**Background**

A builder of box substations for wind and solar farms needs an indoor embedded-pole combined vacuum circuit breaker for the 35 kV side. One unit must switch, isolate and earth a three-phase cable, because the cabinet has no room for three separate devices. Sites are unmanned, and one person does the switching there.

**Goals**

- Rated 40.5 kV, 185 kV impulse, 630 A, 50 Hz; carries 31.5 kA for 4 s and 80 kA peak.
- 10,000 breaker operations.
- Ready to close again within 10 s of closing, and by hand if the supply fails.
- The breaker must be open before the disconnector moves. Disconnector and earthing switch exclude each other. The cable door stays shut until the cable is earthed, and the cable stays earthed while the door is open.
- The earthing switch closes at a speed that the operator can't influence.
- Handle torque at most 150 N m for isolating and 280 N m for earthing.

**Constraints**

- At least 300 mm of air between bare phases and from live to earthed metal; at least 350 mm across the open disconnector.
- In service at most 1,060 deep, 1,850 long and 1,150 mm high; 1,450 mm deep with everything open.
- At most 240 kg, bolted with M12 to two cabinet walls that stand square to each other.
- Phases 440 mm apart. Incoming bars are 40 wide, lapped 40 x 40, with one 13.5 hole. Each outgoing cable has an M10 lug and hangs 5 kg on the unit. The cabinet's earth lead is M12.
- The site's handle has a socket for a 19 mm hexagon.
- Control supply 220 V AC or DC, at most 2 A a circuit.
- Dry indoor air, no fan; the cabinet is the guard.
- 500 units a year, at a works cost of at most EUR 6,000.

**Design reasoning**

**What the fault current asks for**

1. *Copper is sized by the 4 s fault, not by 630 A.* Leaving out the short necks beside bolt holes, the smallest section of the main path is the fixed contact tongue, 28 x 12.7 = 356 mm². It carries 1.8 A/mm² in service. At 31.5 kA it sees 88.5 A/mm², and from 40 °C it reaches 234.5 + 40 = 274.5, times e^(88.5² x 4 / 226²), less 234.5 = 272 °C. The twin blades have 399 mm² and the pole conductor, 34.9 across, 958 mm².

2. *Supports are sized by the peak.* At 80 kA and 440 pitch the middle phase is pushed with 0.87 x 2x10⁻⁷ x 80,000² / 0.44 = 2.5 kN/m, so 1.0 kN on an outgoing bar 402 long. If its post takes all of that over 323, the 68 mm epoxy core bends at about 10 MPa.

**Fitting three switches into 1,060 x 1,150**

3. *The poles lie flat, side by side, through one frame.* From the conductor's tip to the push rod's end a pole's live path is 892 long. Stood upright under the 1,150 limit it leaves 258, less than the 300 of air it needs to earth. Lying down, the poles leave room below for the disconnector blades on one side and the earthing blades on the other.

4. *The disconnector has swinging twin blades.* A single bar of equal section would do for 630 A, but a fault would lift it off its contact. Two blades, each with half the current, pull together and grip the tongue harder. They hang from the pole's end, 450 long, and swing about 71° outward.

5. *The frame is cut and folded sheet, welded.* A cast frame 1,285 x 755 would need large patterns and machining, which 500 a year and the cost aim don't carry. The channel is 3 thick and the beams 4.8. Slits of 3 mm join the three pole holes, so that no steel ring surrounds a single phase and heats up.

**Closing in milliseconds from a 2 A supply**

6. *A spring stores the closing energy.* Closing takes about 80 J in about 45 ms (estimates), or 1.8 kW. A direct magnet would have 220 x 2 = 440 W. A 70 W gear motor winds the spring instead: 15 rpm through 17:63 teeth turns the cam shaft at 24°/s, so 188° takes 7.7 s. Its 15 N m becomes 56 N m, against an estimated need of 45.

7. *The wheel lacks four teeth.* Just past dead centre the pinion runs free, so neither motor nor hand crank can load the prop that holds the charged spring.

8. *One 25 mm main shaft drives all three poles.* It turns 70°. Cranks of 40 push ribbed epoxy rods, and levers of 120 to 58 push the moving contacts. The stroke is 21.6: 17.6 of vacuum gap, and 4 that load the contact springs.

9. *The cam runs clear once the latch has caught.* The breaker can then trip while the motor winds again.

**Hand shafts that can't be misused**

10. *Isolating and earthing are done by hand.* Motors would add cost and control gear for moves made a few times a year.

11. *The earthing switch snaps.* A handle fixed to its shaft would let the hand set the speed. The handle turns a loose hub instead, which pushes the shaft to dead centre at 35° of its 95°. A spring throws it from there, and 65° of lost motion keep the hand out of it. Dampers take both ends.

12. *Two notched discs exclude each other.* They have a radius of 70 on shafts 119 apart, so each can turn only in the other's notch. A shutter covers both handle ports until the breaker is open. Its 12 mm pin also locks the disconnector's disc: a fault drives the blades open with an estimated 110 N m, which is 1.7 kN at the pin's radius of 63.

13. *The slots in the discs allow 3° past closed.* With 130 N m shared by three phases, the disconnector shaft twists by 130,000 x 823 / (80,000 x 38,000) = 0.035 rad, or 2°. Without that allowance the last phase would stop short.

14. *A door pawl props the earthing disc.* At 250 N m it takes 3.9 kN end on, and none of that reaches the plate that feels the door.

**Making it, 500 a year**

- Poles (1,500), posts (3,000), rods and links: epoxy cast by pressure gelation round metal inserts. Sheds have 6° of draft; a 2 mm silicone sleeve takes up shrinkage round the ceramics.
- Frame, plates, discs and panel: laser-cut and, where needed, folded. Frame and panel are powder-coated.
- Fork cranks (5,000): one drop forging with 6° of draft serves ten places.
- Disconnector cranks (1,500) and earthing arms (1,000): investment castings in 42CrMo4, with reamed bores. The third arm carries the earth current and is milled from copper.
- Main-path bars and blades: drawn copper bar, sawn, drilled, milled or bent, silvered.
- The three long shafts: turned and ground; C45, and 42CrMo4 for the earthing shaft with its 250 N m.
- Cam, latch, prop and rollers: 16MnCr5, case-hardened. The gears are 42CrMo4, nitrided.
- Bought: gear motor, coils, dampers, switches, relay, counter, panel lock, terminals, bearings, foil links, earth braid.

**Order of assembly**

1. Weld, line-bore and coat the frame, with seven bearing housings welded in; press in the three bracket housings and the bushes.
2. Braze the interrupters, screw on the conductors, cast the poles.
3. Bolt on poles and posts; thread the three shafts through bushes and cranks, and pin them.
4. Build the pole heads; fit rods, blades and links; set gap and wipe at the nuts.
5. Build the spring drive on the bench and set it on its pillars.
6. Fit toggles, interlock plate, discs, terminals, wiring, knobs and panel.

**Check against the brief**

- 40.5 kV, 185 kV impulse: to be tested.
- 630 A without a fan: 1.8 A/mm² at most, away from bolt holes; temperature rise to be tested.
- 31.5 kA for 4 s: missed. By calculation the tongue reaches 272 °C from 40 °C, or 365 °C from an assumed 90 °C in service, and the necks beside bolt holes run hotter. I accepted that heat to save copper, but IEC 60865-1 recommends at most 200 °C for stressed bare copper. Tongue, blades, bars, necks, foil links and earth braid (the last two 400 mm² each) must be thicker, which adds mass; from 90 °C the tongue needs 31,500 x √(4 / ln(434.5 / 324.5)) / 226 = 516 mm². How the thicker pieces fit their bolts, springs and air has to be worked out, and the whole path then tested.
- 80 kA peak: missed so far. Carrying it is to be tested, and the earthing spring has only an estimated 15 to 22 J left for making onto a fault. If it stalls, an arc burns in front of the operator, so the energy needed must be worked out and making tested at 80 kA. Thicker earthing blades leave the spring less, and a stronger one may use up the 30 N m left on the handle and overload the opening damper, which already takes an estimated 35 of its 40 J.
- Air: met in service between phases, 344. To earth it isn't shown: 301 as drawn, where the conductor enters the resin and at the unlugged cable bolt's end. There is no reserve, so nothing may be added there, and the tolerances of welded frame and cast poles can take more than that 1 mm. They must be added up, and the web's openings widened and the cable bolts shortened to suit. With the disconnector open, the conductor, by then dead, stands about 305 from the earthed end of the blade's link. Closing the breaker again onto a cable fed from its far end makes it live, and with 33 less resin on the link only about 270 would be left. The resin's plain end, 27 across, passes the web's slot, which is 76 wide and takes the link's sheds of 45.
- Open disconnector: met, about 385.
- Size: met, 958 x 1,669 x 1,045 in service and about 1,330 deep when open.
- Mass: met as drawn. The pieces add up to about 218 kg, which is the rated mass too; to be weighed with the thicker copper.
- Ready again in 10 s: met, 7.7 s at the motor's rated speed, and about 7.7 / 0.9 = 8.6 s on AC, which the bridge turns into a mean of 198 V. A hexagon takes a hand crank.
- Control current: met by the coils, 368 / 220 = 1.7 A, and by the running motor, 0.5 A; the motor's starting current is still to be measured. AC or DC will do, as the motor has a bridge and the coils their own rectifiers.
- Handle torque: designed for 130 and 250 N m; to be tested with greased contacts.
- 10,000 operations: to be tested.
- Interlocks and snap closing: provided by the discs, shutter, door bolt, pawl and loose hub; to be proved on the first unit.
- Interfaces: met; 440 pitch, 13.5 hole, M10 and M12 bolts, 19 hexagon, 14 mounting holes for M12.
- Cable weight: met, 5 kg is 49 N on a post sized for 1.0 kN.
- Cost: not costed. Sheet frame, single main shaft, shared forging and hand-driven switches serve it.
- Service: a worn pole is changed whole, and the motor comes out only with the drive off its pillars.

I haven't yet put the thicker copper into the model below, nor proved its earthing spring, nor secured its air to earth. All three hold up its release.

design.py (build123d, millimetres) builds the pieces and their assembly, and ends with product, the parts list, where each made piece names the folder of its shop programs. Its other words: bodies: what moves as one, the first standing still; joins: how the copies of a body hold; joints: a tree, each at 0 in the pose drawn; stops: copies that meet at the end of a range; loops: pins that close a linkage; couples: gears, screws, belts and cables; followers: pushed along until they touch; springs: their two ends; order: each copy with the way it comes from, and how far; show: about six seconds of the product at work; stands: false if it is held, hung or bolted down; mounted: what a wall, door or bench holds; yearly: how many are made in a year; spec: the ratings, loads, sizes and flows of such a product; drives: what moves each axis; tools: tool points with their payload; harnesses: wires and cables with their ends, holds and runs, cut to length; fills: oil, gas, sand, potting or vacuum in a vessel, not drawn. Part 1 of 7:

FILE: design.py
"""Side-mounted combined vacuum circuit breaker, 40.5 kV, 630 A, 31.5 kA.

Disconnector, three embedded poles and earthing switch on one frame. As drawn, breaker and disconnector are
closed, the earthing switch is open and the closing spring is discharged.
Points are (x, z) and angles run anticlockwise, both as seen from the panel.
"""
from math import acos, cos, degrees, hypot, pi, radians, sin, sqrt, tan, atan2

from build123d import *


def polar(origin, radius, angle):
    return Vector(origin) + Vector(radius * cos(radians(angle)), radius * sin(radians(angle)))


def bearing(start, end):
    return degrees(atan2(end.Y - start.Y, end.X - start.X))


def knee(pivot, arm, pin, link, side):
    """Where an arm about a pivot meets a link from a pin; side 1 is anticlockwise of the line between them."""
    span = (pin - pivot).length
    return polar(pivot, arm, bearing(pivot, pin) + side * degrees(acos((arm**2 + span**2 - link**2) / (2 * arm * span))))


# ---- Stock, threads and fits
ZERO = Vector(0, 0)
T1, T2, T3, T5, T6, T8, T10, T13, T16, T19 = 1.52, 2.28, 3.04, 4.76, 6.35, 7.94, 9.525, 12.7, 15.88, 19.05
HEX_BAR, BAR_EDGE = 19.05, 1.5  # across flats; edge radius of drawn copper bar
THREAD_PITCH = {3: 0.5, 4: 0.7, 5: 0.8, 6: 1, 8: 1.25, 10: 1.5, 12: 1.75, 16: 2}
FINE_PITCH, RELIEF = 1, {0.8: 1.6, 1: 1.6, 1.25: 2, 1.75: 3, 2: 3}  # width of the groove that ends a thread, by pitch
CLEAR = {3: 3.4, 4: 4.5, 5: 5.5, 6: 6.6, 8: 9, 10: 11, 12: 13.5}
CLOSE_HOLE = 8.1  # for an M8 that works in shear
SUNK = {5: 11.2, 8: 17.92}  # countersinks for ISO 10642
CONICAL, SMALL_CONICAL, BIG_CONICAL = (23, 10.5, 2.5), (18, 8.4, 2), (29, 13, 3)  # spring washers DIN 6796, pressed flat
WASHER_T, THIN_NUT = {4: 1, 6: 1.6, 8: 1.6, 10: 2}, 6
RUN, TIGHT, FLOAT, SLOT_PLAY = 0.05, 0.03, 0.2, 0.5  # running play, interference, end float, play a side in a laser-cut arc

# ---- Frame
PITCH = 440
PHASES = [k * PITCH for k in range(3)]
FRAME_FRONT, FRAME_REAR, FRAME_BOTTOM, FRAME_TOP = -245, 1040, 290, 1045
FRAME_MID = (FRAME_BOTTOM + FRAME_TOP) / 2
WEB_X, WEB_FLANGE, WEB_HOLE, EDDY_SLIT, BEAM_BEND = -66, 40, 170, 3, 3
WEB_BACK, BEAM_T = WEB_X - T3, T5
INLET_PAD, NUT_NOTCH = (220, 90, 10), (23, 26)
MOUNT_YS, MOUNT_OUT = [PITCH + 280 * k for k in range(-2, 3)], 24
BEAM_WINDOW, BEAM_WINDOW_YS = (230, 110), [y + PITCH / 2 for y in PHASES[:2]]  # lighten web and pole beam where they are slit
LINK_SLOT, LINK_SLOT_Z = (163, 76), 628
SLING_SLOT, SLING_SLOTS = (100, 45), [(235, 981), (675, 981), (235, 598)]
POLE_X, POLE_Z, POLE_BEAM_Z, POLE_BEAM_HIGH, POLE_HOLE = -15, 825, 822, 210, 92
POST_X, POST_Z, POST_BEAM_HIGH, POST_BEAM_FLANGE = 75, 515, 105, 20
BOND_SCREWS, BEAM_STUD = [(y, 547) for y in (-163, -135)], (-140, 480)
BRAID_Y, EARTH_TERMINAL_Y, EARTH_BAR_Z, SERRATED_T = 956, 1010, 325, 0.8
EARTH_BAR_BOLTS = [(y, EARTH_BAR_Z) for y in (BRAID_Y, EARTH_TERMINAL_Y)]
END_X, END_WIDE, END_FLANGE, END_BEND = -6, 170, 30, 5
END_FACE = FRAME_FRONT - T5
FLANGE_Y, EARTH_BOLT_Z = -265, 1023  # the earthing bolt is M12, IEC 62271-1
BRACKET_YS, BRACKET_NOSE, RIB_Y = [225, 595, 935], 30, 495
HOUSING_D, HOUSING_SPIGOT, HOUSING_LONG, BUSH_D = 46, 36, 20, 28
HOUSING_CLIP, HOUSING_LIP = (34, 43, 1.75), 3  # groove, outside and thickness of DIN 471 36; the spigot's length beyond it
REAR_X, REAR_TOP, REAR_BOTTOM = 8, 957, POLE_BEAM_Z - POLE_BEAM_HIGH / 2
REAR_MID, REAR_REACH = (REAR_TOP + REAR_BOTTOM) / 2, 190  # the reach keeps the cabinet's wall 305 from the live metal of the last phase
REAR_FLANGE = (70, 30, 150)  # width at the root and at the tip, and length
REAR_WINDOW, FOOT_WINDOW, BEND_RELIEF = (100, 150, 25), (90, 80, 20), 6
WALL_BOLTS = [(x, z) for x in (40, 125) for z in (755, 885)]

# ---- The three long shafts
MAIN, ISO, EARTH = Vector(0, 955), Vector(0, 529), Vector(0, 410)
MAIN_SWING, ISO_SWING, EARTH_SWING = 70, 90, 95
WIND_UP = 3  # a hand shaft twists by up to so many degrees, and its handle can go as far past closed
SNAP_AT, LOST_MOTION = 35, 65  # the earthing switch passes dead centre 310 from the bars, and then runs ahead of its handle
OVERTRAVEL, OVERRUN = 0.8, 2  # degrees past closed: so far the cam lifts to let the latch in, and there lies the stop
SHAFT_D, SHAFT_GROOVE, CROSS_PIN, LIGHT_PIN, PIN_D = 25, 23.9, 8, 6, 10
MAIN_ENDS, HAND_ENDS, HANDLE_HEX = (940, -358), (1047, -409), 19
CIRCLIP_T = 1.2
SHAFT_CLIP_YS = [END_FACE - FLOAT, END_FACE + HOUSING_LONG + FLOAT + CIRCLIP_T]
CRANK_R, CRANK_ANGLE, CRANK_WIDE, CRANK_HUB, FORK_GAP, EYE_R = 40, 43, 23, 20, 13.5, 12
ISO_CRANK_R, ISO_CRANK_ANGLE, ISO_CRANK_NOSE, ISO_CLAMP_AT = 94, 48, 13, 40
FORK_DEEP, CLAMP_SLIT, FORGE_DRAFT = 22, (60, 5), 6  # from the pin; reach and width; degrees
CORED_D = SHAFT_D - 2  # a cast hub's bore before it is reamed
DAMPER_Y, DAMPER_ANGLE, DAMPER_STROKE, DAMPER_D, DAMPER_LONG = -190, 55, 10, 20, 75
DAMPER_OPEN = polar(MAIN, CRANK_R, DAMPER_ANGLE + MAIN_SWING)
EARTH_DAMPER_Y, EARTH_DAMPER_ANGLE = -208, -DAMPER_ANGLE - MAIN_SWING  # takes the 35 J of the earthing switch's opening
EARTH_DAMPER = polar(EARTH, CRANK_R, EARTH_DAMPER_ANGLE)
HOME_Y, HOME_ANGLE, HOME_STROKE, HOME_DAMPER_LONG = 550, 10, 6, 62  # the earthing switch closes onto a damper by its middle phase
HOME_ROLLER, HOME_STOP = (polar(EARTH, CRANK_R, HOME_ANGLE + turn) for turn in (0, EARTH_SWING))
DAMPERS = [(DAMPER_Y, DAMPER_OPEN.Y), (EARTH_DAMPER_Y, EARTH_DAMPER.Y), (HOME_Y, HOME_STOP.Y)]
DAMPER_NOSE, DAMPER_WASHER = DAMPER_OPEN.X - EYE_R - RUN, (60, 21, 4)
CLIP_T, E_CLIP = 0.8, (8, 16, 1)  # groove, outside and thickness of DIN 6799 8

# ---- Embedded pole, as places along x
POLE_TIP, POLE_FLOOR, POLE_END, COLLAR_X, COLLAR_D, COLLAR_BORE = -362, 330, 375, 319, 178, 166
POLE_SHED_X, POLE_SHED_PITCH, POLE_SHEDS, POLE_SHED_D, POLE_RIB_D, POLE_CORE_D = 76, 22.4, 11, 170, 160, 140
BUSHING_SHEDS, BUSHING_PITCH, BUSHING_CORE_D, BUSHING_D = 20, 12.5, 60, 90  # 820 of creepage to the web
NECK_X, NECK_SHEDS, NECK_D, POLE_FLANGE_D, POLE_FLANGE_X, STEM_ROOM = 26, 3, 124, 142, 18, 64
POLE_BOLTS = [polar(ZERO, 58, 45 + 90 * k) for k in range(4)]
HEAD_BOLTS, HEAD_SEATS = [Vector(y, z) for y in (-24, 24) for z in (-40, 40)], (17, 10.5)
POLE_INSERT, POST_INSERT, INSERT_TAP = (17, 29, 4), (17, 38, 4), 19.5  # diameter, length and end radius
CONDUCTOR_D, SHIM_BORE, SHIM_T = 34.925, 16.5, 2
BOTTLE_X, BOTTLE_D, CERAMIC_BORE, CERAMIC_LONG, CERAMIC_EDGE = 90, 110, 96, 88, 0.8
CAP_D, CAP_HIGH, CAP_WALL, CAP_HOLE = 105, 14, T1, 35
SHIELD_HIGH, SHIELD_WALL, SCREEN_WALL, BELLOWS, GETTER = 48, 1.21, 0.91, (52, 38), (52, 42, 0.5)
SHIELD_D, SHIELD_CURL, SCREEN_CURL, CURL_TURN = 90, 2.6, 2.2, 250  # the rims are rolled to these radii, through so many degrees
END_SHIELD, BELLOWS_SHIELD = (86, 24, 4), (58, 38, 2)  # diameter, height and radius inside the floor
SHIELD_BEND = 5
BOTTLE_MID = BOTTLE_X + CAP_HIGH + CERAMIC_LONG + SHIELD_WALL
BOTTLE_END = 2 * BOTTLE_MID - BOTTLE_X
SLEEVE_D, SLEEVE_LIP, SLEEVE_WALL, FOOT_D, FOOT_LONG = 114, 84, 2, 50, 10
CONTACT_X, CONTACT_D, CONTACT_T, STEM_D, STEM_FLATS, STEM_END, BELLOWS_X = 184, 66, 12, 28, 24, 350, 224
STEM_FLATS_LONG, STEM_SPIGOT, CONDUCTOR_STUD, HINGE_FLATS = 95, (16, 4), 20, (-16, 22)
STEM_INSERT_D, STEM_INSERT_LONG, STEM_SOCKET = 15, 22, 22.5
STEM_WASHER = (*BIG_CONICAL[:2], 3.5)  # at the push rod's 35 N m it is not pressed flat: 15 kN, and 42 MPa on the soft stem
CONTACT_SLOTS, CONTACT_SLOT, CONTACT_SLOT_AT = 4, (40, 4), (20, 19)
GUIDE, GUIDE_FLANGE, GUIDE_KEY, DRAFT = (34.8, 30.8), 3, 8, 0.6  # diameter and flats; thickness; depth in the head base
WIPE = 4

# ---- Pole head, lever and drive rod
HEAD_HALF, HEAD_TOP, HEAD_BOTTOM, HEAD_END = 40, 895, 755, 487
HEAD_INSIDE, HEAD_BASE_HIGH, END_BLOCK_HIGH, END_BLOCK_UP, GAUGE_HOLE_UP = 2 * (HEAD_HALF - T5), 107.95, 101.6, 12, 23
CHEEK_STEP, CHEEK_WINDOW, CHEEK_WINDOW_SIZE, SPARE_HOLE_Z = Vector(453, 778), Vector(430.5, 826), (87, 64, 20), 766
CHEEK_SCREWS = [Vector(POLE_FLOOR + T16 / 2, POLE_Z + z) for z in (-24, 24)]
END_SCREWS = [Vector(HEAD_END - T13 / 2, z) for z in (878, 854, 838, 814)]
LEVER = Vector(440, 882)
LEVER_TOP, LEVER_FOOT = Vector(455, 1001), Vector(430, POLE_Z)
LEVER_GAP, LEVER_PIN_D, TRUNNION_D, TRUNNION_LONG, TRUNNION_BORE, SEAT_BORE = 26, 14, 28, 20, 12.1, 12.2
SLIDER, SLIDER_SLOT = (14, 14, 3), (19, 14, 4.2)  # length, width and corner radius
SLIDER_PLAY = 0.15  # the slots of twin levers never lie quite in line
LEVER_HEEL, LEVER_HEEL_R = LEVER_FOOT + Vector(1, -2.5), 13
FOIL_T, FOIL_WIDE, FOIL_PACKS, FOIL_GAP = 8, 50, 10, 0.06
SEAT_T, PUSH_ROD_STUD, PUSH_ROD_HEX, TAIL_BUSH, PLATE_HEX = 3.5, 31, 12, (12, PIN_D, 7), 36
NUT_ROOM, TAIL_OUT = 24, 4
SPRING_X, CONTACT_SPRING = STEM_END + FOIL_T + STEM_WASHER[2] + T3, (40, 7.5, 47)  # outside, wire, fitted length
ROD_PIN = polar(MAIN, CRANK_R, CRANK_ANGLE)
ROD_LONG, ROD_ANGLE = (LEVER_TOP - ROD_PIN).length, bearing(ROD_PIN, LEVER_TOP)
ROD_START, ROD_END, ROD_SHED_AT, ROD_SHED_PITCH, ROD_SHEDS, CAST_IN = 28, 383, 93, 26.8, 10, 45
ROD_CORE_D, ROD_RIB_D, ROD_SHED_D, ROD_BOSS_D, ROD_BOSS_LONG, EYE_NECK = 27, 41, 56, 40, 23, 12
LEVER_TOP_OPEN = knee(LEVER, (LEVER_TOP - LEVER).length, polar(MAIN, CRANK_R, CRANK_ANGLE + MAIN_SWING), ROD_LONG, -1)
LEVER_SWING = bearing(LEVER, LEVER_TOP_OPEN) - bearing(LEVER, LEVER_TOP)
STROKE = (LEVER.Y - POLE_Z) * tan(radians(bearing(LEVER, LEVER_FOOT) + 90 + LEVER_SWING)) + LEVER.X - LEVER_FOOT.X

# ---- Posts and terminals
POST_LONG, INLET_POST_LONG, INLET_Z, POST_SHED_D, POST_SHED_PITCH, POST_BOLTS = 323, 305, 344, 90, 12, (-16, 16)
POST_CORE_D, POST_SHED_AT, POST_FOOT, POST_CAP = 68, 21, (80, 14), (77, 17)  # foot and cap: diameter and length
BAR_X, BAR_WIDE, BAR_BOTTOM, BAR_TOP, BAR_BOLT_Z = POST_X + POST_LONG, 41.275, 392, 794, 434
BLOCK_Z, BLOCK_LONG, BLOCK_HIGH, BLOCK_BOLTS = 783, 25.4, 19.05, (-9.5, 9.5)
BLOCK_SCREWS = [Vector(BAR_X + T10 + BLOCK_LONG * k / 4, BLOCK_Z) for k in (1, 3)]
INLET_SEAT = WEB_BACK - T5
INLET_X, INLET_FOOT_Z, INLET_FOOT, TONGUE_Z, TONGUE_LONG = INLET_SEAT - INLET_POST_LONG, 292, 88, 389.5, 44
INLET_WIDE, INLET_T, INLET_BEND, INLET_BOLT = BAR_WIDE, T13, 12, 20
TONGUE_SHOULDER, TONGUE_LEAD, TONGUE_FLUTE = INLET_T + FLOAT, (5, 1.5), (28, 12, 0.5)  # lead-in: length and depth; flute: place, diameter and depth

# ---- Disconnector and earthing switch
HINGE, BLADE_ANGLE, BLADE_WIDE, BLADE_LONG, BLADE_GAP = Vector(-385, POLE_Z), -93, 31.75, 450, 28
BLADE_HEEL, BLADE_LINK_AT, BLADE_SPACER_AT, BLADE_GRIP_AT = 17, 111, 366, 420
BLADE_PIN, ISO_PIN = polar(HINGE, BLADE_LINK_AT, BLADE_ANGLE), polar(ISO, ISO_CRANK_R, ISO_CRANK_ANGLE)
LINK_LONG, LINK_ANGLE = (ISO_PIN - BLADE_PIN).length, bearing(BLADE_PIN, ISO_PIN)
LINK_ROD_D, LINK_START, LINK_END, LINK_SHED_AT, LINK_SHED_PITCH, LINK_SHEDS = 10, 20, 410, 37, 10, [33, *33 * [45]]
BLADE_SPRING, BLADE_NIP = (16.5, 3, 17), 0.6  # open blades close up by the nip, onto their stop tubes
HINGE_BORE, BLADE_BORE, SPACER_BLOCK = 10.1, 8.5, (38.1, 25.4)
EARTH_ANGLE, EARTH_OFFSET, EARTH_LONG, EARTH_ARM_LONG, STRIP_OVER, STRIP_WIDE = -97.5, 14, 410, 70, 38, 38.1
EARTH_SCREWS_AT, EARTH_BOND_AT, STRIP_AT, SPACER_BOLTS, EARTH_GRIP_AT = (30, 58), 44, 317, (-11, 11), 386
BOND_PAD, BRAID_WIDE, BRAID_T, BRAID_RISE = 1.5, 50, 14, 14
PALM_T, PALM_LONG, PALM_NECK = 10, 46, 26  # the braid's pressed ends; the hole lies so far from the weave

# ---- Planes of the mechanism, from the frame towards the panel
PILLAR_LONG, PANEL_PILLAR_LONG, PILLAR_HEX = 60, 34, 14.287
FOOT_SPIGOT, HEAD_SPIGOT, SPIGOT_LONG = 9, 10, 4  # on both ends of a pillar, in reamed holes: they keep the plates' bearings in line
BACK_Y = END_FACE - PILLAR_LONG
BAY_BACK = BACK_Y - T5
BAY_FRONT = BAY_BACK - PILLAR_LONG
BAY_MID = (BAY_BACK + BAY_FRONT) / 2
FACE_Y = BAY_FRONT - T5
PANEL_Y = FACE_Y - PANEL_PILLAR_LONG
PANEL_FACE = PANEL_Y - T1
WHEEL_Y, WHEEL_WIDE, PINION_WIDE, WHEEL_HUB, WHEEL_WASHER = -296, 10, 12, (25, 8), (22, 6.6, 2)
SPRING_Y = (WHEEL_Y + END_FACE) / 2
LATCH_Y, ARM_Y, RETURN_Y, PROP_Y = -327, -317, -352, -360
CHARGE_FLAG_Y, FLAG_Y, KNOB_Y = -396, -406, -405

# ---- Panel
PANEL_X, PANEL_WIDE, PANEL_BOTTOM, PANEL_TOP, PANEL_FLANGE, PANEL_BEND = -5, 168, 290, 995, 10, 1.5
TRIP, CLOSE, HAND = Vector(-47, 829), Vector(36, 740), Vector(-33, 731)
PORT_D, WINDOW_D, KNOB_D, COUNTER_WINDOW = 38, 22, 34, (22, 13)
WINDOWS = [Vector(16, 842), Vector(-12, 794), Vector(-64, 524), Vector(-64, 418)]
COUNTER, LOCK, LOCK_SIZE, LOCK_SCREWS = Vector(-21, 892), Vector(41.5, 644.5), (25, 90), (-52.5, 52.5)
LOCK_SLIDE, LOCK_BUTTON, LOCK_TRAVEL, LOCK_STEM = Vector(0, 6), Vector(6, 25), 24, 4
LOCK_BOLT = LOCK_SLIDE - Vector(0, LOCK_TRAVEL / 2)
LOCK_THROW, LOCK_PLATE, LOCK_NOSE = 6, (14, 34, 5), (24.5, 10)
UPPER_SCREWS, LOWER_SCREWS = [Vector(-59, 894), Vector(40, 894)], [Vector(PANEL_X + x, 320) for x in (-63, 63)]
SELECTOR, SELECTOR_LIFT, SELECTOR_PULL, SELECTOR_SEAT, SELECTOR_SLOT = Vector(10, 604), 39, 2.5, 20, 13
SHUTTER_STUDS = [Vector(-15, 615), Vector(0, 340)]
SHUTTER_Y, SHUTTER_TAB, SMALL_BEND = PANEL_Y + FLOAT + T2, 11, 2
PANEL_EARTH, PLATE_EARTH, EARTH_STUD = Vector(-72, 945), Vector(-42, 926), 10
FINGER, SHUTTER_SWITCH, SWITCH_STAND = Vector(9.5, 761.8), Vector(-17, 641), 18
SHUTTER_HALF, SHUTTER_FLANGE = 27, (653, 684)

# ---- Stored-energy drive
MODULE, WHEEL_TEETH, PINION_TEETH, MESH_ANGLE = 2, 63, 17, 65
CAM = polar(HAND, MODULE * (WHEEL_TEETH + PINION_TEETH) / 2, MESH_ANGLE)
MOTOR = polar(HAND, MODULE * PINION_TEETH, -90)
GAP_TEETH, TIP_SLOPE = 4, 25  # teeth left off the wheel; degrees to which the hand pinion's tips are sharpened
MOTOR_SCREWS = [Vector(x, z) for x in (-20, 20) for z in (-17, 17)]
CAM_HEX, WHEEL_HEX, JOURNAL_D, PINION_SHAFT_D, PLATE_BUSH_D, BUSH_FLANGE = HEX_BAR, 15.5, 18, 14, 22, 4
CHARGING_SEAT = 17
CHARGING_BUSH = (CHARGING_SEAT, PINION_SHAFT_D + TIGHT, 1, 6)  # seat, bore, rim of the flange, and length under it
NEEDLE_PLAY, NEEDLE_SEAT, NEEDLE_BORE = 0.03, 30, 24  # pressed in, the housing closes to 24 N6; a cup is oversize until it is pressed in
CAM_NEEDLES, ROLLER_NEEDLES = (NEEDLE_BORE + TIGHT, JOURNAL_D + NEEDLE_PLAY, 12), (14, PIN_D + NEEDLE_PLAY, 12)  # drawn cups HK 1812 and HK 1012, ISO 3245
CAM_TUBE, CAM_SPACER = (25.4, 22.2), (PILLAR_LONG - T13) / 2 - BUSH_FLANGE - FLOAT - T5
CHARGED, CAM_RISE, CAM_STEEP, CAM_TOP, CAM_DROP, CAM_BASE, THROW = 188, 189, 225, 320, 348, 15.5, 25
ROCKER, ROLLER_ARM, ROLLER_ANGLE, LINK_ARM, LINK_ARM_ANGLE = Vector(42, 844), 41, 159, 69.5, 139
SECTOR_R, SECTOR_ANGLE, ROCKER_EDGE, DRIVE_ANGLE = 80, 168, 15, 170
ROLLER_D, SMALL_ROLLER_D, SMALL_ROLLER_BORE, SMALL_ROLLER_WIDE, STUD_SEAT, ROCKER_SEAT = 20, 14, 9, 5.4, 8, 20
DRIVE_PIN, ROCKER_PIN = polar(MAIN, CRANK_R, DRIVE_ANGLE), polar(ROCKER, LINK_ARM, LINK_ARM_ANGLE)
DRIVE_LINK = (DRIVE_PIN - ROCKER_PIN).length
ROCKER_SWING, ROCKER_TOP, ROCKER_END = (bearing(ROCKER, knee(ROCKER, LINK_ARM, polar(MAIN, CRANK_R, DRIVE_ANGLE + turn), DRIVE_LINK, 1)) % 360 - LINK_ARM_ANGLE
                                        for turn in (MAIN_SWING, -OVERTRAVEL, -OVERRUN))
STOP_LEAN = LINK_ARM_ANGLE + ROCKER_END
ROCKER_STOP = polar(polar(ROCKER, 55, STOP_LEAN), ROCKER_EDGE + PILLAR_HEX / 2 + RUN, STOP_LEAN - 90)
SECTOR_CORNER = polar(ROCKER, SECTOR_R, SECTOR_ANGLE)
LATCH, LATCH_TAIL, LATCH_BOSS, LATCH_SWING = Vector(-45, 900), 70.3, 8.5, 18
LATCH_RESET = 0.8  # unloaded, it swings so many degrees further in, and its tail frees the half-shaft
LATCH_ROLLER = SECTOR_CORNER + Vector(3, -SMALL_ROLLER_D / 2)
LATCH_BUFFER, LATCH_STOP_LONG, BUFFER_GIVE = (12, LIGHT_PIN + RUN, 8), 22, 4  # the buffer yields to so many degrees of the latch
LATCH_STOP = polar(LATCH + (LATCH_ROLLER - LATCH).rotate(Axis.Z, LATCH_RESET), LATCH_BOSS + LATCH_BUFFER[0] / 2, 12)
AXLE_D, AXLE_END_D, KNOB_SWING, ARM_R, ARM_ANGLE = 12, 10, 25, 22, 192
RATCHET_TEETH, RATCHET_ROOT, RATCHET_TIP, PAWL = 24, 35.5, 40, Vector(-42, 767)
RATCHET_Y = BAY_MID - T13 / 2 - CAM_SPACER
CATCH_R = 28
CATCH_ANGLE = bearing(CAM, CLOSE) + degrees(acos(CATCH_R / (CLOSE - CAM).length))
CATCH = polar(CAM, CATCH_R, CATCH_ANGLE)
PROP_REACH, LATCH_FACE = round((CATCH - CLOSE).length - ROLLER_D / 2 - FLOAT, 1), TRIP.X - LATCH.X + AXLE_D / 2
TRIP_PIN, CLOSE_PIN = polar(TRIP, ARM_R, ARM_ANGLE), polar(CLOSE, ARM_R, ARM_ANGLE)
LATCH_PIN, PAWL_PIN = polar(LATCH, 24, 180), polar(PAWL, 17, 180)
RETURN_SPAN, RETURN_SPRING, TRIP_SPRING, LATCH_SPRING, ANCHOR_D, ANCHOR_NECK = 40, (8, 0.8), (8, 1), (10, 1.4), 4, 2.8
RETURN_PINS = [CLOSE_PIN, PAWL_PIN]
RETURN_POSTS = [polar(pin, RETURN_SPAN, way) for pin, way in zip(RETURN_PINS, (-90, 90))]
TRIP_POST, LATCH_POST = (polar(pin, RETURN_SPAN, -90) for pin in (TRIP_PIN, LATCH_PIN))
ANCHORS = [TRIP_POST, *RETURN_POSTS, LATCH_POST]
COIL_WIDE, COIL_HIGH, COIL_HOLES, PLUNGER_OUT, KEY_HOLE = 32, 50, [Vector(-10, z) for z in (-5, -45)], 16, 6
COILS = [pin - Vector(0, ANCHOR_D / 2 + PLUNGER_OUT) for pin in (TRIP_PIN, CLOSE_PIN)]
COIL_SCREWS = [coil + hole for coil in COILS for hole in COIL_HOLES]
POST_NECK, POST_HEX, ANCHOR_SHANK, STRUT_SPIGOT = 12, 20.637, 20, 14

# ---- Opening and closing spring, on struts behind and before the end plate
STRUT_Y, OPENING_ANGLE, STRUT_ANGLE, OPENING_SPRING = -215, -75, 92, (38, 4.5, 100)
STRUT_SEAT, STRUT_FOOT, STRUT_ROD, STRUT_D, STRUT_FLATS, STRUT_TUBE, STRUT_KEEP, KEEPER_BORE = 28, 15, 120, 26.5, 20, 88, 60.5, 12.5
STRUT_COLLAR = STRUT_Y - STRUT_FLATS / 2 - FLOAT - FRAME_FRONT
OPENING_PIN = polar(MAIN, CRANK_R, OPENING_ANGLE)
OPENING_POST = polar(OPENING_PIN, -STRUT_SEAT - OPENING_SPRING[2] - STRUT_FOOT, STRUT_ANGLE)
CLOSING_SPRING, CLOSING_SEAT, CLOSING_ROD, CLOSING_D, CLOSING_TUBE, CLOSING_KEEP = (42, 7, 201), 44, 194, 27, 135, 66.5
EYE_BUSH = (14, POST_NECK, 12)
CLOSING_PIN = polar(CAM, THROW, 90)
CLOSING_POST = polar(CLOSING_PIN, CLOSING_SEAT + CLOSING_SPRING[2] + STRUT_FOOT, -90)
OPENING_GUIDE = (OPENING_SPRING[0], STRUT_D, STRUT_TUBE, STRUT_KEEP, PIN_D)
CLOSING_GUIDE = (CLOSING_SPRING[0], CLOSING_D, CLOSING_TUBE, CLOSING_KEEP, POST_NECK)
BACK_PILLARS = [Vector(56, 868), Vector(-67, 953), Vector(-67, 685), Vector(56, 685)]
BAY_PILLARS = [ROCKER_STOP, Vector(-72, 923), Vector(-72, 735), Vector(52, 711)]

# ---- Hand drives and interlocks
LOWER_PILLARS = [*LOWER_SCREWS, Vector(-60, 581), Vector(61, 579)]
TOGGLE_SEAT, TOGGLE_SEAT_T, SWIVEL_D, SWIVEL_END_D, SWIVEL_FLAT, SWIVEL_FLAT_LONG = 19, 3, 22, 12, 7, 49
KEEPER_PIN, KEEPER_END, KEEPER_GAP = (3, 18), 4, 3  # the gap leaves room for the wind-up
TOGGLES = [(ISO, ISO_SWING, ISO_SWING / 2), (EARTH, EARTH_SWING, SNAP_AT)]  # shaft, its swing, and its turn to dead centre
SWIVELS = [polar(ISO, 121.5, 69), polar(EARTH, 150, 118)]
TOGGLE_ANGLES = [round(bearing(shaft, swivel)) - turn for (shaft, _, turn), swivel in zip(TOGGLES, SWIVELS)]
TOGGLE_PINS, TOGGLE_ENDS = ([polar(shaft, CRANK_R, angle + swing * thrown) for (shaft, swing, _), angle in zip(TOGGLES, TOGGLE_ANGLES)] for thrown in (0, 1))
TOGGLE_KEEPS = [round((end - swivel).length + (SWIVEL_D + KEEPER_PIN[0]) / 2 + KEEPER_GAP) for end, swivel in zip(TOGGLE_ENDS, SWIVELS)]
TOGGLE_SPRINGS = [(*coil, (pin - swivel).length - TOGGLE_SEAT - TOGGLE_SEAT_T - SWIVEL_FLAT)
                  for coil, pin, swivel in zip(((27, 3.5), (46, 8)), TOGGLE_PINS, SWIVELS)]  # the stronger snaps the earthing switch shut
DISC_R, DISC_T, DISC_Y, STOP_R, STOP_ANGLES = 70, T6, FACE_Y - T3 - 2 * FLOAT, 36, (45, -45)
DISC_CLIP = (18.9, 37, 1.75)  # groove, outside and thickness of DIN 6799 19, which goes on from the side
DISC_FACE, DISC_HEX, STOP_HEAD = DISC_Y - DISC_T, 21, 13
HUB_R, HUB_FLANGE, HUB_LONG, DOG_R, DOG_D, DOG_ANGLES = 24, 4.5, 17, 21, 12, (20, 200)
HUB_CLIP_Y, DOGS = DISC_FACE - HUB_LONG - 2 * FLOAT, [polar(EARTH, DOG_R, angle) for angle in DOG_ANGLES]
STOP_SCREWS = [polar(shaft, STOP_R, angle) for shaft, angle in zip((ISO, EARTH), STOP_ANGLES)]
SHAFT_LOCK, SHAFT_LOCK_D, SHAFT_LOCK_SPIGOT, NOTCH_PLAY = polar(ISO, 63, 75), 12, 8, 1.2
DOOR_PIN, DOOR_Z, DOOR_END, DOOR_HIGH = polar(EARTH, 30, 90 - EARTH_SWING / 2), 435, 146, 18
DOOR_TRAVEL, DOOR_STUD = 2 * DOOR_PIN.X + 2, Vector(-34, DOOR_Z)
GUIDE_SCREWS = [Vector(62, DOOR_Z + z) for z in (-18, 13)]
FEELER, FEELER_TRAVEL, FEELER_PAD, SLIDE_PIN, FEELER_PIN_D = Vector(91, 381), 16, 11, 6, 8
FEELER_PIN, FEELER_STUDS = Vector(-58, 341), [Vector(x, 366) for x in (-10, 38)]
FEELER_HOOK, FEELER_SPAN, FEELER_SPRING_Y = Vector(-27, 330), 70, FACE_Y - FLOAT - 9
FEELER_POST = polar(FEELER_HOOK, FEELER_SPAN, 0)
DOOR_PAWL, DOOR_PAWL_LONG, DOOR_PAWL_ANGLE, PAWL_COLLAR = Vector(-66, 361), 38, -15, 20  # its angle with the door open
PAWL_DRIVE = [FEELER_PIN + Vector(travel, 0) - DOOR_PAWL for travel in (0, FEELER_TRAVEL)]
DOOR_PAWL_SWING = PAWL_DRIVE[0].get_angle(PAWL_DRIVE[1])
FLAG_HEEL, FLAG_RISER, FLAG_NOSE, FLAG_HIGH, FLAG_LOW, FLAG_WIDE, FLAG_BEND = 26, 41, 76, 15.5, 12.5, 25, 1.5
FLAG_ANGLES, FLAG_SCREWS = [bearing(ISO, WINDOWS[2]), bearing(EARTH, WINDOWS[3])], [Vector(32, z) for z in (-6, 6)]
SAFE_ANGLES = [angle - swing for angle, swing in zip(FLAG_ANGLES, (ISO_SWING, EARTH_SWING))]
VANE_R, VANE_FROM, VANE_TO = 86.5, -147.5, -109  # the position flag's sector
LOCKING_Y, LOCKING_HUB, LOCKING_NOSE, LOCKING_PLAY, LOCKING_PIN_ANGLE = KNOB_Y + FLOAT + T8, 9, 6, 0.5, 135
LOCKING_TIP = Vector(SHUTTER_HALF + LOCKING_PLAY + LOCKING_NOSE, 698)
TOOTH_R, TOOTH_FROM, TOOTH_LAP = 23, -10, 4  # the locking arm's sector, and how far the closing block hooks under it
HOOK_Y, HOOK_SEAT, HOOK_SWING, HOOK_LEAN, HOOK_BOSS, HOOK_SPRING_Y = FLAG_Y + FLOAT + T5, 14, 5, -70, 6, BAY_FRONT - 13
HOOK_PIN = polar(ROCKER, 65, HOOK_LEAN)
FLAG_PIN = ROCKER + (polar(HOOK_PIN, HOOK_BOSS + ANCHOR_D / 2, HOOK_LEAN - 90) - ROCKER).rotate(Axis.Z, HOOK_SWING - ROCKER_SWING)
HOOK_POST = polar(HOOK_PIN, RETURN_SPAN, 180)
RETURNS = [*[(post, pin, RETURN_Y) for post, pin in zip(RETURN_POSTS, RETURN_PINS)], (HOOK_POST, HOOK_PIN, HOOK_SPRING_Y)]

# ---- Control gear
AUX, AUX_SIZE, AUX_END_PLATE, AUX_DECKS, AUX_DECK, AUX_TABS = Vector(48, 950), (36, 46), (38, 56, 2), 5, 11, (-12, 12)
AUX_SCREWS = [Vector(10, z) for z in (-16, 16)]
AUX_CRANK_R, AUX_ANGLE = 26, -41
AUX_PIN = polar(MAIN, AUX_CRANK_R, AUX_ANGLE)
LIMIT, LIMIT_SCREWS, SWITCH_CAM_R = CAM + Vector(35, 0), [Vector(12, z) for z in (-20, 2)], 32
SWITCH_STEP, SWITCH_STEP_AT, SWITCH_RAMP_END = 3, CHARGED - 6, CHARGED + 35
LIMIT_STAND = 2
LIMIT_Y = BAY_BACK - LIMIT_STAND
SWITCH_T, SWITCH_TABS, TAB_PITCH, BUTTON_AT, BUTTON_OUT, BUTTON_TRAVEL = 10.3, Vector(8, -23), 4, 5, 5, 2
STAND_SCREWS = [SHUTTER_SWITCH + p.rotate(Axis.Z, -90) for p in LIMIT_SCREWS]
SIGNAL_R, SIGNAL_Y = CRANK_HUB + BUTTON_OUT + 1, END_FACE - 2
STRIKER_R, STRIKER_HALF, BUTTON_STROKE = 40, 7, 4.5
SIGNALS = [(polar(ISO, SIGNAL_R, 0), 0),
           (polar(polar(EARTH, STRIKER_R, EARTH_SWING), STRIKER_HALF + BUTTON_OUT - BUTTON_TRAVEL, EARTH_SWING + 90), EARTH_SWING + 90)]
SIGNAL_LOBES = [-ISO_SWING, 0]
SIGNAL_SCREWS = [switch + p.rotate(Axis.Z, angle) for switch, angle in SIGNALS for p in LIMIT_SCREWS]
RELAY, RELAY_SIZE, RELAY_SCREWS = Vector(59, 821), (20, 50, 34), (-30, 30)
COUNTER_SIZE, COUNTER_SCREWS, EAR_T = (30, 20, 33), (-21, 21), 2
BOARD, BOARD_SIZE, BOARD_T, BOARD_STAND = Vector(-4, 347), (100, 80), 1.6, 8
BOARD_SCREWS = [Vector(x, z) for x in (-45, 45) for z in (-35, 35)]
SIDE_X, SIDE_FRONT, SIDE_BACK, SIDE_BOTTOM, SIDE_TOP = END_X + END_WIDE / 2, -356, -250, 367, 783
SIDE_SCREW_ZS, PE_BOLTS = (390, 555, 770), [Vector(-340, 448), Vector(-340, 432)]
SIDE_WINDOWS = [(Vector(SIDE_FRONT, 607), (32, 116, 3)), (Vector(SIDE_FRONT, SIDE_TOP), (32, 104, 3)), (Vector(-300, 446), (56, 58, 6))]
RAIL_X, RAIL_Y, RAIL_Z, RAIL_LONG, RAIL_SCREWS = SIDE_X + T2, -319, 633, 304, (-125, 0, 125)
TERMINALS, TERMINAL_PITCH, END_CLAMP = 46, 6.2, 9
TRUNK_Y, TIE_SLOT, TIE_FLOOR, EDGING = FLANGE_Y, 11, 2, (1, 2.5, 0.7)  # the edging's wall, and the width and thickness of its lips
TRUNK_TIES = {980: SIDE_X, 885: SIDE_X, SIDE_SCREW_ZS[2]: RAIL_X, SIDE_SCREW_ZS[1]: RAIL_X}  # height and seat of each mount
INNER_TIE = (-312, 405)
TIE_MOUNTS, BAY_TIE = [(Vector(-60, 435), END_FACE), (Vector(-77, 715), BAY_BACK)], Vector(58, 743)
TERMINAL_ZS = [RAIL_Z + (k - TERMINALS / 2) * TERMINAL_PITCH for k in range(TERMINALS)]


# ======== Sketches and features
def outline(corners, datum=ZERO):
    """A polygon through (u, v) or (u, v, corner radius), measured from the datum."""
    points = [Vector(c[0], c[1]) - datum for c in corners]
    with BuildSketch() as sketch:
        Polygon(*points, align=None)
        for radius in {c[2] for c in corners if len(c) > 2}:
            rounded = [p for p, c in zip(points, corners) if c[2:] == (radius,)]
            fillet([v for v in sketch.vertices() if any((Vector(v) - p).length < 1e-4 for p in rounded)], radius)
    return sketch.sketch


def uv(point, *radius):
    return (point.X, point.Y, *radius)


def arm(hub, end, nose, start=ZERO):
    """A lever's outline: two circles and their tangents."""
    way, lean = bearing(start, end), degrees(acos((hub - nose) / (end - start).length))
    with BuildSketch() as sketch:
        with BuildLine():
            ThreePointArc(*[polar(start, hub, way + a) for a in (lean, 180, -lean)])
            ThreePointArc(*[polar(end, nose, way + a) for a in (-lean, 0, lean)])
            for side in (lean, -lean):
                Line(polar(start, hub, way + side), polar(end, nose, way + side))
        make_face()
    return sketch.sketch


def blended(shape, radius=3.5):
    """The outline with its sharp inside corners rounded, as an end mill leaves them."""
    face = shape.face()
    inward = lambda corner: sum(face.is_inside(polar(corner, 0.05, angle)) for angle in range(5, 360, 10)) > 19
    return face.fillet_2d(radius, [corner for corner in face.vertices() if inward(corner)])


def arc_slot(centre, radius, start, swing, width):
    with BuildSketch() as sketch:
        with BuildLine(mode=Mode.PRIVATE):
            path = CenterArc(centre, radius, start, swing)
        SlotArc(path, width)
    return sketch.sketch


def stop_slot(centre, radius, start, swing, pin):
    """A pin runs clear of its sides, and meets its ends."""
    short = degrees((SLOT_PLAY - RUN) / radius)
    return arc_slot(centre, radius, start + short, swing - 2 * short, pin + 2 * SLOT_PLAY)


def sector(radius, start, end):
    with BuildSketch() as sketch:
        with BuildLine():
            rim = CenterArc(ZERO, radius, start, end - start)
            Polyline(rim @ 1, ZERO, rim @ 0)
        make_face()
    return sketch.sketch


def folded(path, thick, radius):
    """Section of a sheet with square bends: the path is one face, and the metal lies to its left."""
    points = [Vector(p) for p in path]
    ways = [(b - a).normalized() for a, b in zip(points, points[1:])]
    lefts = [Vector(-w.Y, w.X) * thick for w in ways]
    near, far = [uv(points[0])], [uv(points[0] + lefts[0])]
    for k, point in enumerate(points[1:-1]):
        turns_left = ways[k].cross(ways[k + 1]).Z > 0
        near.append(uv(point, radius + thick if turns_left else radius))
        far.append(uv(point + lefts[k] + lefts[k + 1], radius if turns_left else radius + thick))
    return outline([*near, uv(points[-1]), uv(points[-1] + lefts[-1]), *far[::-1]])


def channel(wide, deep, thick, radius):
    """A folded U, its back on v = 0; a negative depth turns the flanges down."""
    half = wide / 2 if deep > 0 else -wide / 2
    return folded([(-half, deep), (-half, 0), (half, 0), (half, deep)], thick, radius)


def half_section(corners, datum=0):
    """The outline (r, z) of a round piece, ready to revolve about z."""
    return Plane.XZ * outline(corners, Vector(0, datum))


def stepped(steps, bore=0, start=0, edge=0.5, mouth=0):
    """Half section of a turned piece from (diameter, length) steps, with chamfers on both ends and both mouths of its bore."""
    corners, z = [], start
    for diameter, length in steps:
        corners += [(diameter / 2, z), (diameter / 2, z + length)]
        z += length
    if edge:
        first, last = corners[0][0], corners[-1][0]
        corners = [(first - edge, start), (first, start + edge), *corners[1:-1], (last, z - edge), (last - edge, z)]
    inside = [(bore / 2, z - mouth), (bore / 2, start + mouth)] if mouth else []
    return half_section([(bore / 2 + mouth, start), *corners, (bore / 2 + mouth, z), *inside])


def stud(size, length, pitch=None):
    """Steps of a threaded end, from its tip to the relief under its shoulder."""
    pitch = pitch or THREAD_PITCH[size]
    return [(size, length - RELIEF[pitch]), (round(size - 1.5 * pitch, 1), RELIEF[pitch])]


def cup(outside, high, wall, radius, hole):
    """Half section of a drawn cup that stands on its pierced floor."""
    return half_section([(hole / 2, 0), (outside / 2, 0, radius + wall), (outside / 2, high), (outside / 2 - wall, high),
                         (outside / 2 - wall, wall, radius), (hole / 2, wall)])


def curl(centre, radius, wall, start):
    """Half section of a rolled rim, anticlockwise from the start."""
    with BuildSketch(mode=Mode.PRIVATE) as rim:
        add(sector(radius, start, start + CURL_TURN))
        Circle(radius - wall, mode=Mode.SUBTRACT)
    return Plane.XZ * Pos(centre) * rim.sketch


def copper_bar(wide, thick, start, end):
    """Drawn bar with round edges, along x and lying on z = 0."""
    with BuildSketch(Plane.YZ.offset(start)) as bar:
        RectangleRounded(wide, thick, BAR_EDGE, align=(Align.CENTER, Align.MIN))
    return extrude(bar.sketch, end - start, mode=Mode.PRIVATE)


def shed(at, core, outside, tip, draft=6):
    """Corners of one round-tipped, drafted insulator shed."""
    apex = outside / 2 - tip + tip / sin(radians(draft))
    root = (apex - core / 2) * tan(radians(draft))
    return [(core / 2, at - root), (apex, at, tip), (core / 2, at + root)]


def hexagon(flats):
    return outline([uv(polar(ZERO, flats / sqrt(3), 60 * k)) for k in range(6)])


def flatted(diameter, flats):
    with BuildSketch() as sketch:
        Circle(diameter / 2)
        Rectangle(flats, 2 * diameter, mode=Mode.INTERSECT)
    return sketch.sketch


def gear(teeth):
    """Involute teeth of 20 degrees with 0.1 of backlash; one tooth lies on the x axis."""
    pitch = MODULE * teeth / 2
    base, root, tip = pitch * cos(radians(20)), pitch - 1.25 * MODULE, pitch + MODULE
    involute = lambda r: tan(acos(base / r)) - acos(base / r)
    half = lambda r: degrees((pi * MODULE / 2 - 0.1) / (2 * pitch) + involute(pitch) - involute(max(r, base)))
    with BuildSketch() as sketch:
        with BuildLine():
            for k in range(teeth):
                at = lambda r, side, tooth=k: polar(ZERO, r, 360 * tooth / teeth + side * half(r))
                for side in (-1, 1):
                    ThreePointArc(at(max(base, root), side), at(pitch, side), at(tip, side))
                    if base > root:
                        Line(at(root, side), at(base, side))
                ThreePointArc(at(tip, -1), at(tip, 0), at(tip, 1))
                Line(at(root, 1), at(root, -1, k + 1))
        make_face()
    return sketch.sketch


def holes(diameter, places, datum=ZERO):
    """Through holes along z."""
    with Locations(*[Vector(p) - datum for p in places]):
        Hole(diameter / 2)


def blind(diameter, depth, places):
    """Holes from each place down its own z axis."""
    with Locations(*places):
        Cylinder(diameter / 2, depth, align=HANGING, mode=Mode.SUBTRACT)


def tapped(size, depth, places):
    blind(size, depth, places)
    blind(round(size - THREAD_PITCH[size], 1), depth + 3 * THREAD_PITCH[size], places)


def mill_to(section, start, length):
    """Takes a shaft down to the given section, from start along z."""
    with BuildSketch(Plane.XY.offset(start)) as scrap:
        Circle(30)
        add(section, mode=Mode.SUBTRACT)
    extrude(scrap.sketch, length, mode=Mode.SUBTRACT)


def facing(origin, normal):
    return Location(Plane(origin=origin, z_dir=normal))


STANDING = (Align.CENTER, Align.CENTER, Align.MIN)
HANGING = (Align.CENTER, Align.CENTER, Align.MAX)


# ======== Places in the product
def xyz(point, y):
    return [point.X, y, point.Y]


def way(angle):
    return [cos(radians(angle)), 0, sin(radians(angle))]


def front(point, y, angle=0):
    """The piece's z points at the operator."""
    return Location(Plane(origin=xyz(point, y), x_dir=way(angle), z_dir=(0, -1, 0)))


def back(point, y, angle=0):
    return Location(Plane(origin=xyz(point, y), x_dir=way(angle), z_dir=(0, 1, 0)))


def right(x, y, z):
    """The piece's z points along the poles, towards their heads."""
    return Location(Plane(origin=(x, y, z), x_dir=(0, 1, 0), z_dir=(1, 0, 0)))


def left(x, y, z):
    return Location(Plane(origin=(x, y, z), x_dir=(0, -1, 0), z_dir=(-1, 0, 0)))


def along(point, y, angle, distance=0):
    """The piece's z points along the angle, and its y to the rear."""
    return Location(Plane(origin=xyz(polar(point, distance, angle), y), x_dir=way(angle - 90), z_dir=way(angle)))


def on_blade(distance):
    return polar(HINGE, distance, BLADE_ANGLE)


def on_earth_blade(distance, across=0):
    return polar(polar(EARTH, distance, EARTH_ANGLE), EARTH_OFFSET + across, EARTH_ANGLE + 90)


def hooked(post, pin, y, spring, neck):
    return along(post, y, bearing(post, pin), -neck / 2 - spring[1])


def copies(piece, places):
    return [place * piece for place in places]


def per_phase(piece, places):
    return [Pos(0, y, 0) * place * piece for y in PHASES for place in places]


# ======== Standard parts
SPANNER = {4: 7, 5: 8, 6: 10, 8: 13, 10: 16, 12: 18, 20: 24}


def make_tube(outside, bore, length, edge=0):
    with BuildPart() as tube:
        revolve(stepped([(outside, length)], bore, edge=edge), Axis.Z)
    return tube.part


def shank(size, length):
    return half_section([(0, -length), (0.4 * size, -length), (size / 2, 0.1 * size - length), (size / 2, 0), (0, 0)])


def chamfered_hexagon(flats, high):
    extrude(hexagon(flats), high)
    drop = 0.06 * flats
    revolve(half_section([(0, 0), (flats / 2, 0), (0.58 * flats, drop), (0.58 * flats, high - drop), (flats / 2, high), (0, high)]),
            Axis.Z, mode=Mode.INTERSECT)


def make_cap_screw(size, length):
    """ISO 4762."""
    head, key = {4: (7, 3), 6: (10, 5), 8: (13, 6), 10: (16, 8)}[size]
    with BuildPart() as screw:
        Cylinder(head / 2, size, align=STANDING)
        chamfer(screw.edges().sort_by(Axis.Z)[-1], size / 12)
        revolve(shank(size, length), Axis.Z)
        extrude(Plane.XY.offset(size) * hexagon(key), -0.55 * size, mode=Mode.SUBTRACT)
    return screw.part


def make_hex_bolt(size, length):
    """ISO 4017."""
    with BuildPart() as bolt:
        chamfered_hexagon(SPANNER[size], {5: 3.5, 6: 4, 8: 5.3, 10: 6.4, 12: 7.5}[size])
        revolve(shank(size, length), Axis.Z)
    return bolt.part


def make_pan_screw(size, length):
    """ISO 7045."""
    head, high = {3: (5.6, 2.4), 4: (8, 3.1), 5: (9.5, 3.7), 6: (12, 4.6)}[size]
    with BuildPart() as screw:
        revolve(half_section([(0, 0), (head / 2, 0), (head / 2, high, 0.6 * high), (0, high)]), Axis.Z)
        revolve(shank(size, length), Axis.Z)
        with Locations((0, 0, high)):
            for turn in (0, 90):
                Box(0.9 * size, 0.2 * size, high, rotation=(0, 0, turn), mode=Mode.SUBTRACT)
    return screw.part


def make_sunk_screw(size, length):
    """ISO 10642."""
    with BuildPart() as screw:
        Cone(size / 2, 1.12 * size, 0.62 * size, align=HANGING)
        revolve(shank(size, length), Axis.Z)
        extrude(hexagon({5: 3, 8: 5}[size]), -0.4 * size, mode=Mode.SUBTRACT)
    return screw.part


def make_nut(size, high, collar=0):
    """ISO 4032, ISO 4035 or, with its collar, a lock nut."""
    with BuildPart() as nut:
        chamfered_hexagon(SPANNER[size], high)
        if collar:
            with Locations((0, 0, high)):
                Cone(0.47 * SPANNER[size], 0.4 * SPANNER[size], collar, align=STANDING)
        Hole(size / 2)
    return nut.part


def make_lock_nut(size):
    return make_nut(size, *{4: (3.2, 1.8), 5: (4.7, 1.5), 6: (5.2, 1.8), 8: (6.8, 2.4)}[size])


def make_metal_lock_nut(size):
    """ISO 7042, for the blades, which a short circuit makes too hot for nylon."""
    return make_nut(size, 0.8 * size, 0.2 * size)


def make_dowel(diameter, length):
    """Grooved pin, ISO 8740."""
    return make_tube(diameter, 0, length, diameter / 10)


def make_circlip(groove, outside, thick=CIRCLIP_T):
    with BuildPart() as clip:
        revolve(stepped([(outside, thick)], groove, edge=0), Axis.Z)
        with Locations((outside / 2, 0)):
            Box(outside, groove / 4, 3 * thick, mode=Mode.SUBTRACT)
    return clip.part

def make_disc_circlip():
    """DIN 6799 19: three tongues on a springy back."""
    groove, outside, thick = DISC_CLIP
    with BuildPart() as clip:
        with BuildSketch():
            add(sector(outside / 2, 57, 303))
            Circle(groove / 2, mode=Mode.SUBTRACT)
            for start in (85, 200):
                add(sector(0.4 * outside, start, start + 75), mode=Mode.SUBTRACT)
        extrude(amount=thick)
    return clip.part


def make_square_clip(pin, side=None):
    """Spring steel retaining plate that snaps into a pin's groove."""
    side = side or 1.5 * pin + 6
    with BuildPart() as clip:
        with BuildSketch():
            RectangleRounded(side, side, 1.5)
            with PolarLocations(1.5 * side - 1.3, 4):
                Circle(side, mode=Mode.SUBTRACT)
            Circle(pin / 2 - 1, mode=Mode.SUBTRACT)
            SlotOverall(side - 4, 1.5, mode=Mode.SUBTRACT)
        extrude(amount=CLIP_T)
    return clip.part


def make_anchor_pin(length):
    """DIN 1469 grooved pin, with a neck for a spring's hook 3 from its end."""
    with BuildPart() as pin:
        revolve(stepped([(ANCHOR_D, length - 4), (ANCHOR_NECK, 2), (ANCHOR_D, 2)], edge=0.3), Axis.Z)
    return pin.part


def make_coil_spring(outside, wire, length):
    """A helix with closed ends, drawn as its envelope"""
    return make_tube(outside, outside - 2 * wire, length)


def make_tension_spring(outside, wire, span, neck):
    """Coils and two open hooks, stretched over necks that are span apart; drawn as a tube on a closed loop"""
    length, hook = span + neck + 2 * wire, 0.7 * outside
    with BuildPart() as spring:
        with BuildSketch(Plane.XZ):
            with Locations((0, length / 2)):
                SlotOverall(length, outside - wire / 4, rotation=90)
                SlotOverall(length - 2 * wire, outside - 1.75 * wire, rotation=90, mode=Mode.SUBTRACT)
        extrude(amount=wire / 2, both=True)
        revolve(stepped([(outside, length - 2 * hook)], outside - 2 * wire, start=hook, edge=0), Axis.Z)
    return spring.part


# ======== Frame
def nut_notches():
    """Room for the nuts of the pillars next to the web and for their spanner, and no weld at the swivel's bearing"""
    deep, high = NUT_NOTCH
    with BuildSketch(mode=Mode.PRIVATE) as notches:
        with Locations(*[(FRAME_FRONT, pillar.Y - FRAME_MID) for pillar in BACK_PILLARS + LOWER_PILLARS + SWIVELS if pillar.X < 0]):
            RectangleRounded(2 * deep, high, 5)
    return notches.sketch


def make_frame_channel():
    datum = Vector(0, FRAME_MID)
    with BuildPart() as web:
        extrude(Plane.YZ.offset(FRAME_FRONT) * channel(FRAME_TOP - FRAME_BOTTOM, WEB_FLANGE, T3, BEAM_BEND), FRAME_REAR - FRAME_FRONT)
        with BuildSketch():
            with Locations(*[(y, LINK_SLOT_Z - FRAME_MID) for y in PHASES]):
                SlotOverall(*LINK_SLOT, rotation=90)
            with Locations(*[Vector(p) - datum for p in SLING_SLOTS]):
                SlotOverall(*SLING_SLOT, rotation=90)
            with Locations((PITCH, POLE_Z - FRAME_MID)):
                Rectangle(2 * PITCH, EDDY_SLIT)  # no steel ring round a single phase
            with Locations(*[(y, POLE_Z - FRAME_MID) for y in BEAM_WINDOW_YS]):
                SlotOverall(*BEAM_WINDOW)
            add(nut_notches())
        extrude(amount=T3, mode=Mode.SUBTRACT)
        holes(WEB_HOLE, [(y, POLE_Z) for y in PHASES], datum)
        holes(CLEAR[10], [(y, INLET_Z + z) for y in PHASES for z in POST_BOLTS], datum)
        holes(DAMPER_D + 0.5, DAMPERS, datum)
        holes(CLEAR[12], EARTH_BAR_BOLTS, datum)
        with Locations(*[facing((y, 0, MOUNT_OUT), (0, 1, 0)) for y in MOUNT_YS]):
            Hole(CLEAR[12] / 2)
    return web.part


def make_pole_beam():
    poles = [Vector(y, POLE_Z - POLE_BEAM_Z) for y in PHASES]
    with BuildPart() as beam:
        extrude(Plane.YZ.offset(FRAME_FRONT) * channel(POLE_BEAM_HIGH, WEB_X - POLE_X, BEAM_T, END_BEND), FRAME_REAR - FRAME_FRONT)
        holes(POLE_HOLE, poles)
        holes(CLEAR[10], [pole + bolt for pole in poles for bolt in POLE_BOLTS])
        with BuildSketch():
            with Locations(poles[1]):
                Rectangle(2 * PITCH, EDDY_SLIT)
            with Locations(*[(y, POLE_Z - POLE_BEAM_Z) for y in BEAM_WINDOW_YS]):
                SlotOverall(*BEAM_WINDOW)
        extrude(amount=-BEAM_T, mode=Mode.SUBTRACT)
    return beam.part


def make_post_beam():
    with BuildPart() as beam:
        extrude(Plane.YZ.offset(FRAME_FRONT) * channel(POST_BEAM_HIGH, -POST_BEAM_FLANGE, BEAM_T, END_BEND), FRAME_REAR - FRAME_FRONT)
        holes(CLEAR[10], [(y, z) for y in PHASES for z in POST_BOLTS])
        holes(5, BOND_SCREWS, Vector(0, POST_Z))
        holes(CLEAR[8], [BEAM_STUD], Vector(0, POST_Z))
    return beam.part


def make_inlet_pad():
    """Doubles the web under an incoming post, which a short circuit pushes sideways"""
    with BuildPart() as pad:
        with BuildSketch():
            RectangleRounded(*INLET_PAD)
        extrude(amount=T5)
        holes(CLEAR[10], [(0, z) for z in POST_BOLTS])
        holes(CLEAR[12], [(PHASES[2] - BRAID_Y, EARTH_BAR_Z - INLET_Z)])
    return pad.part
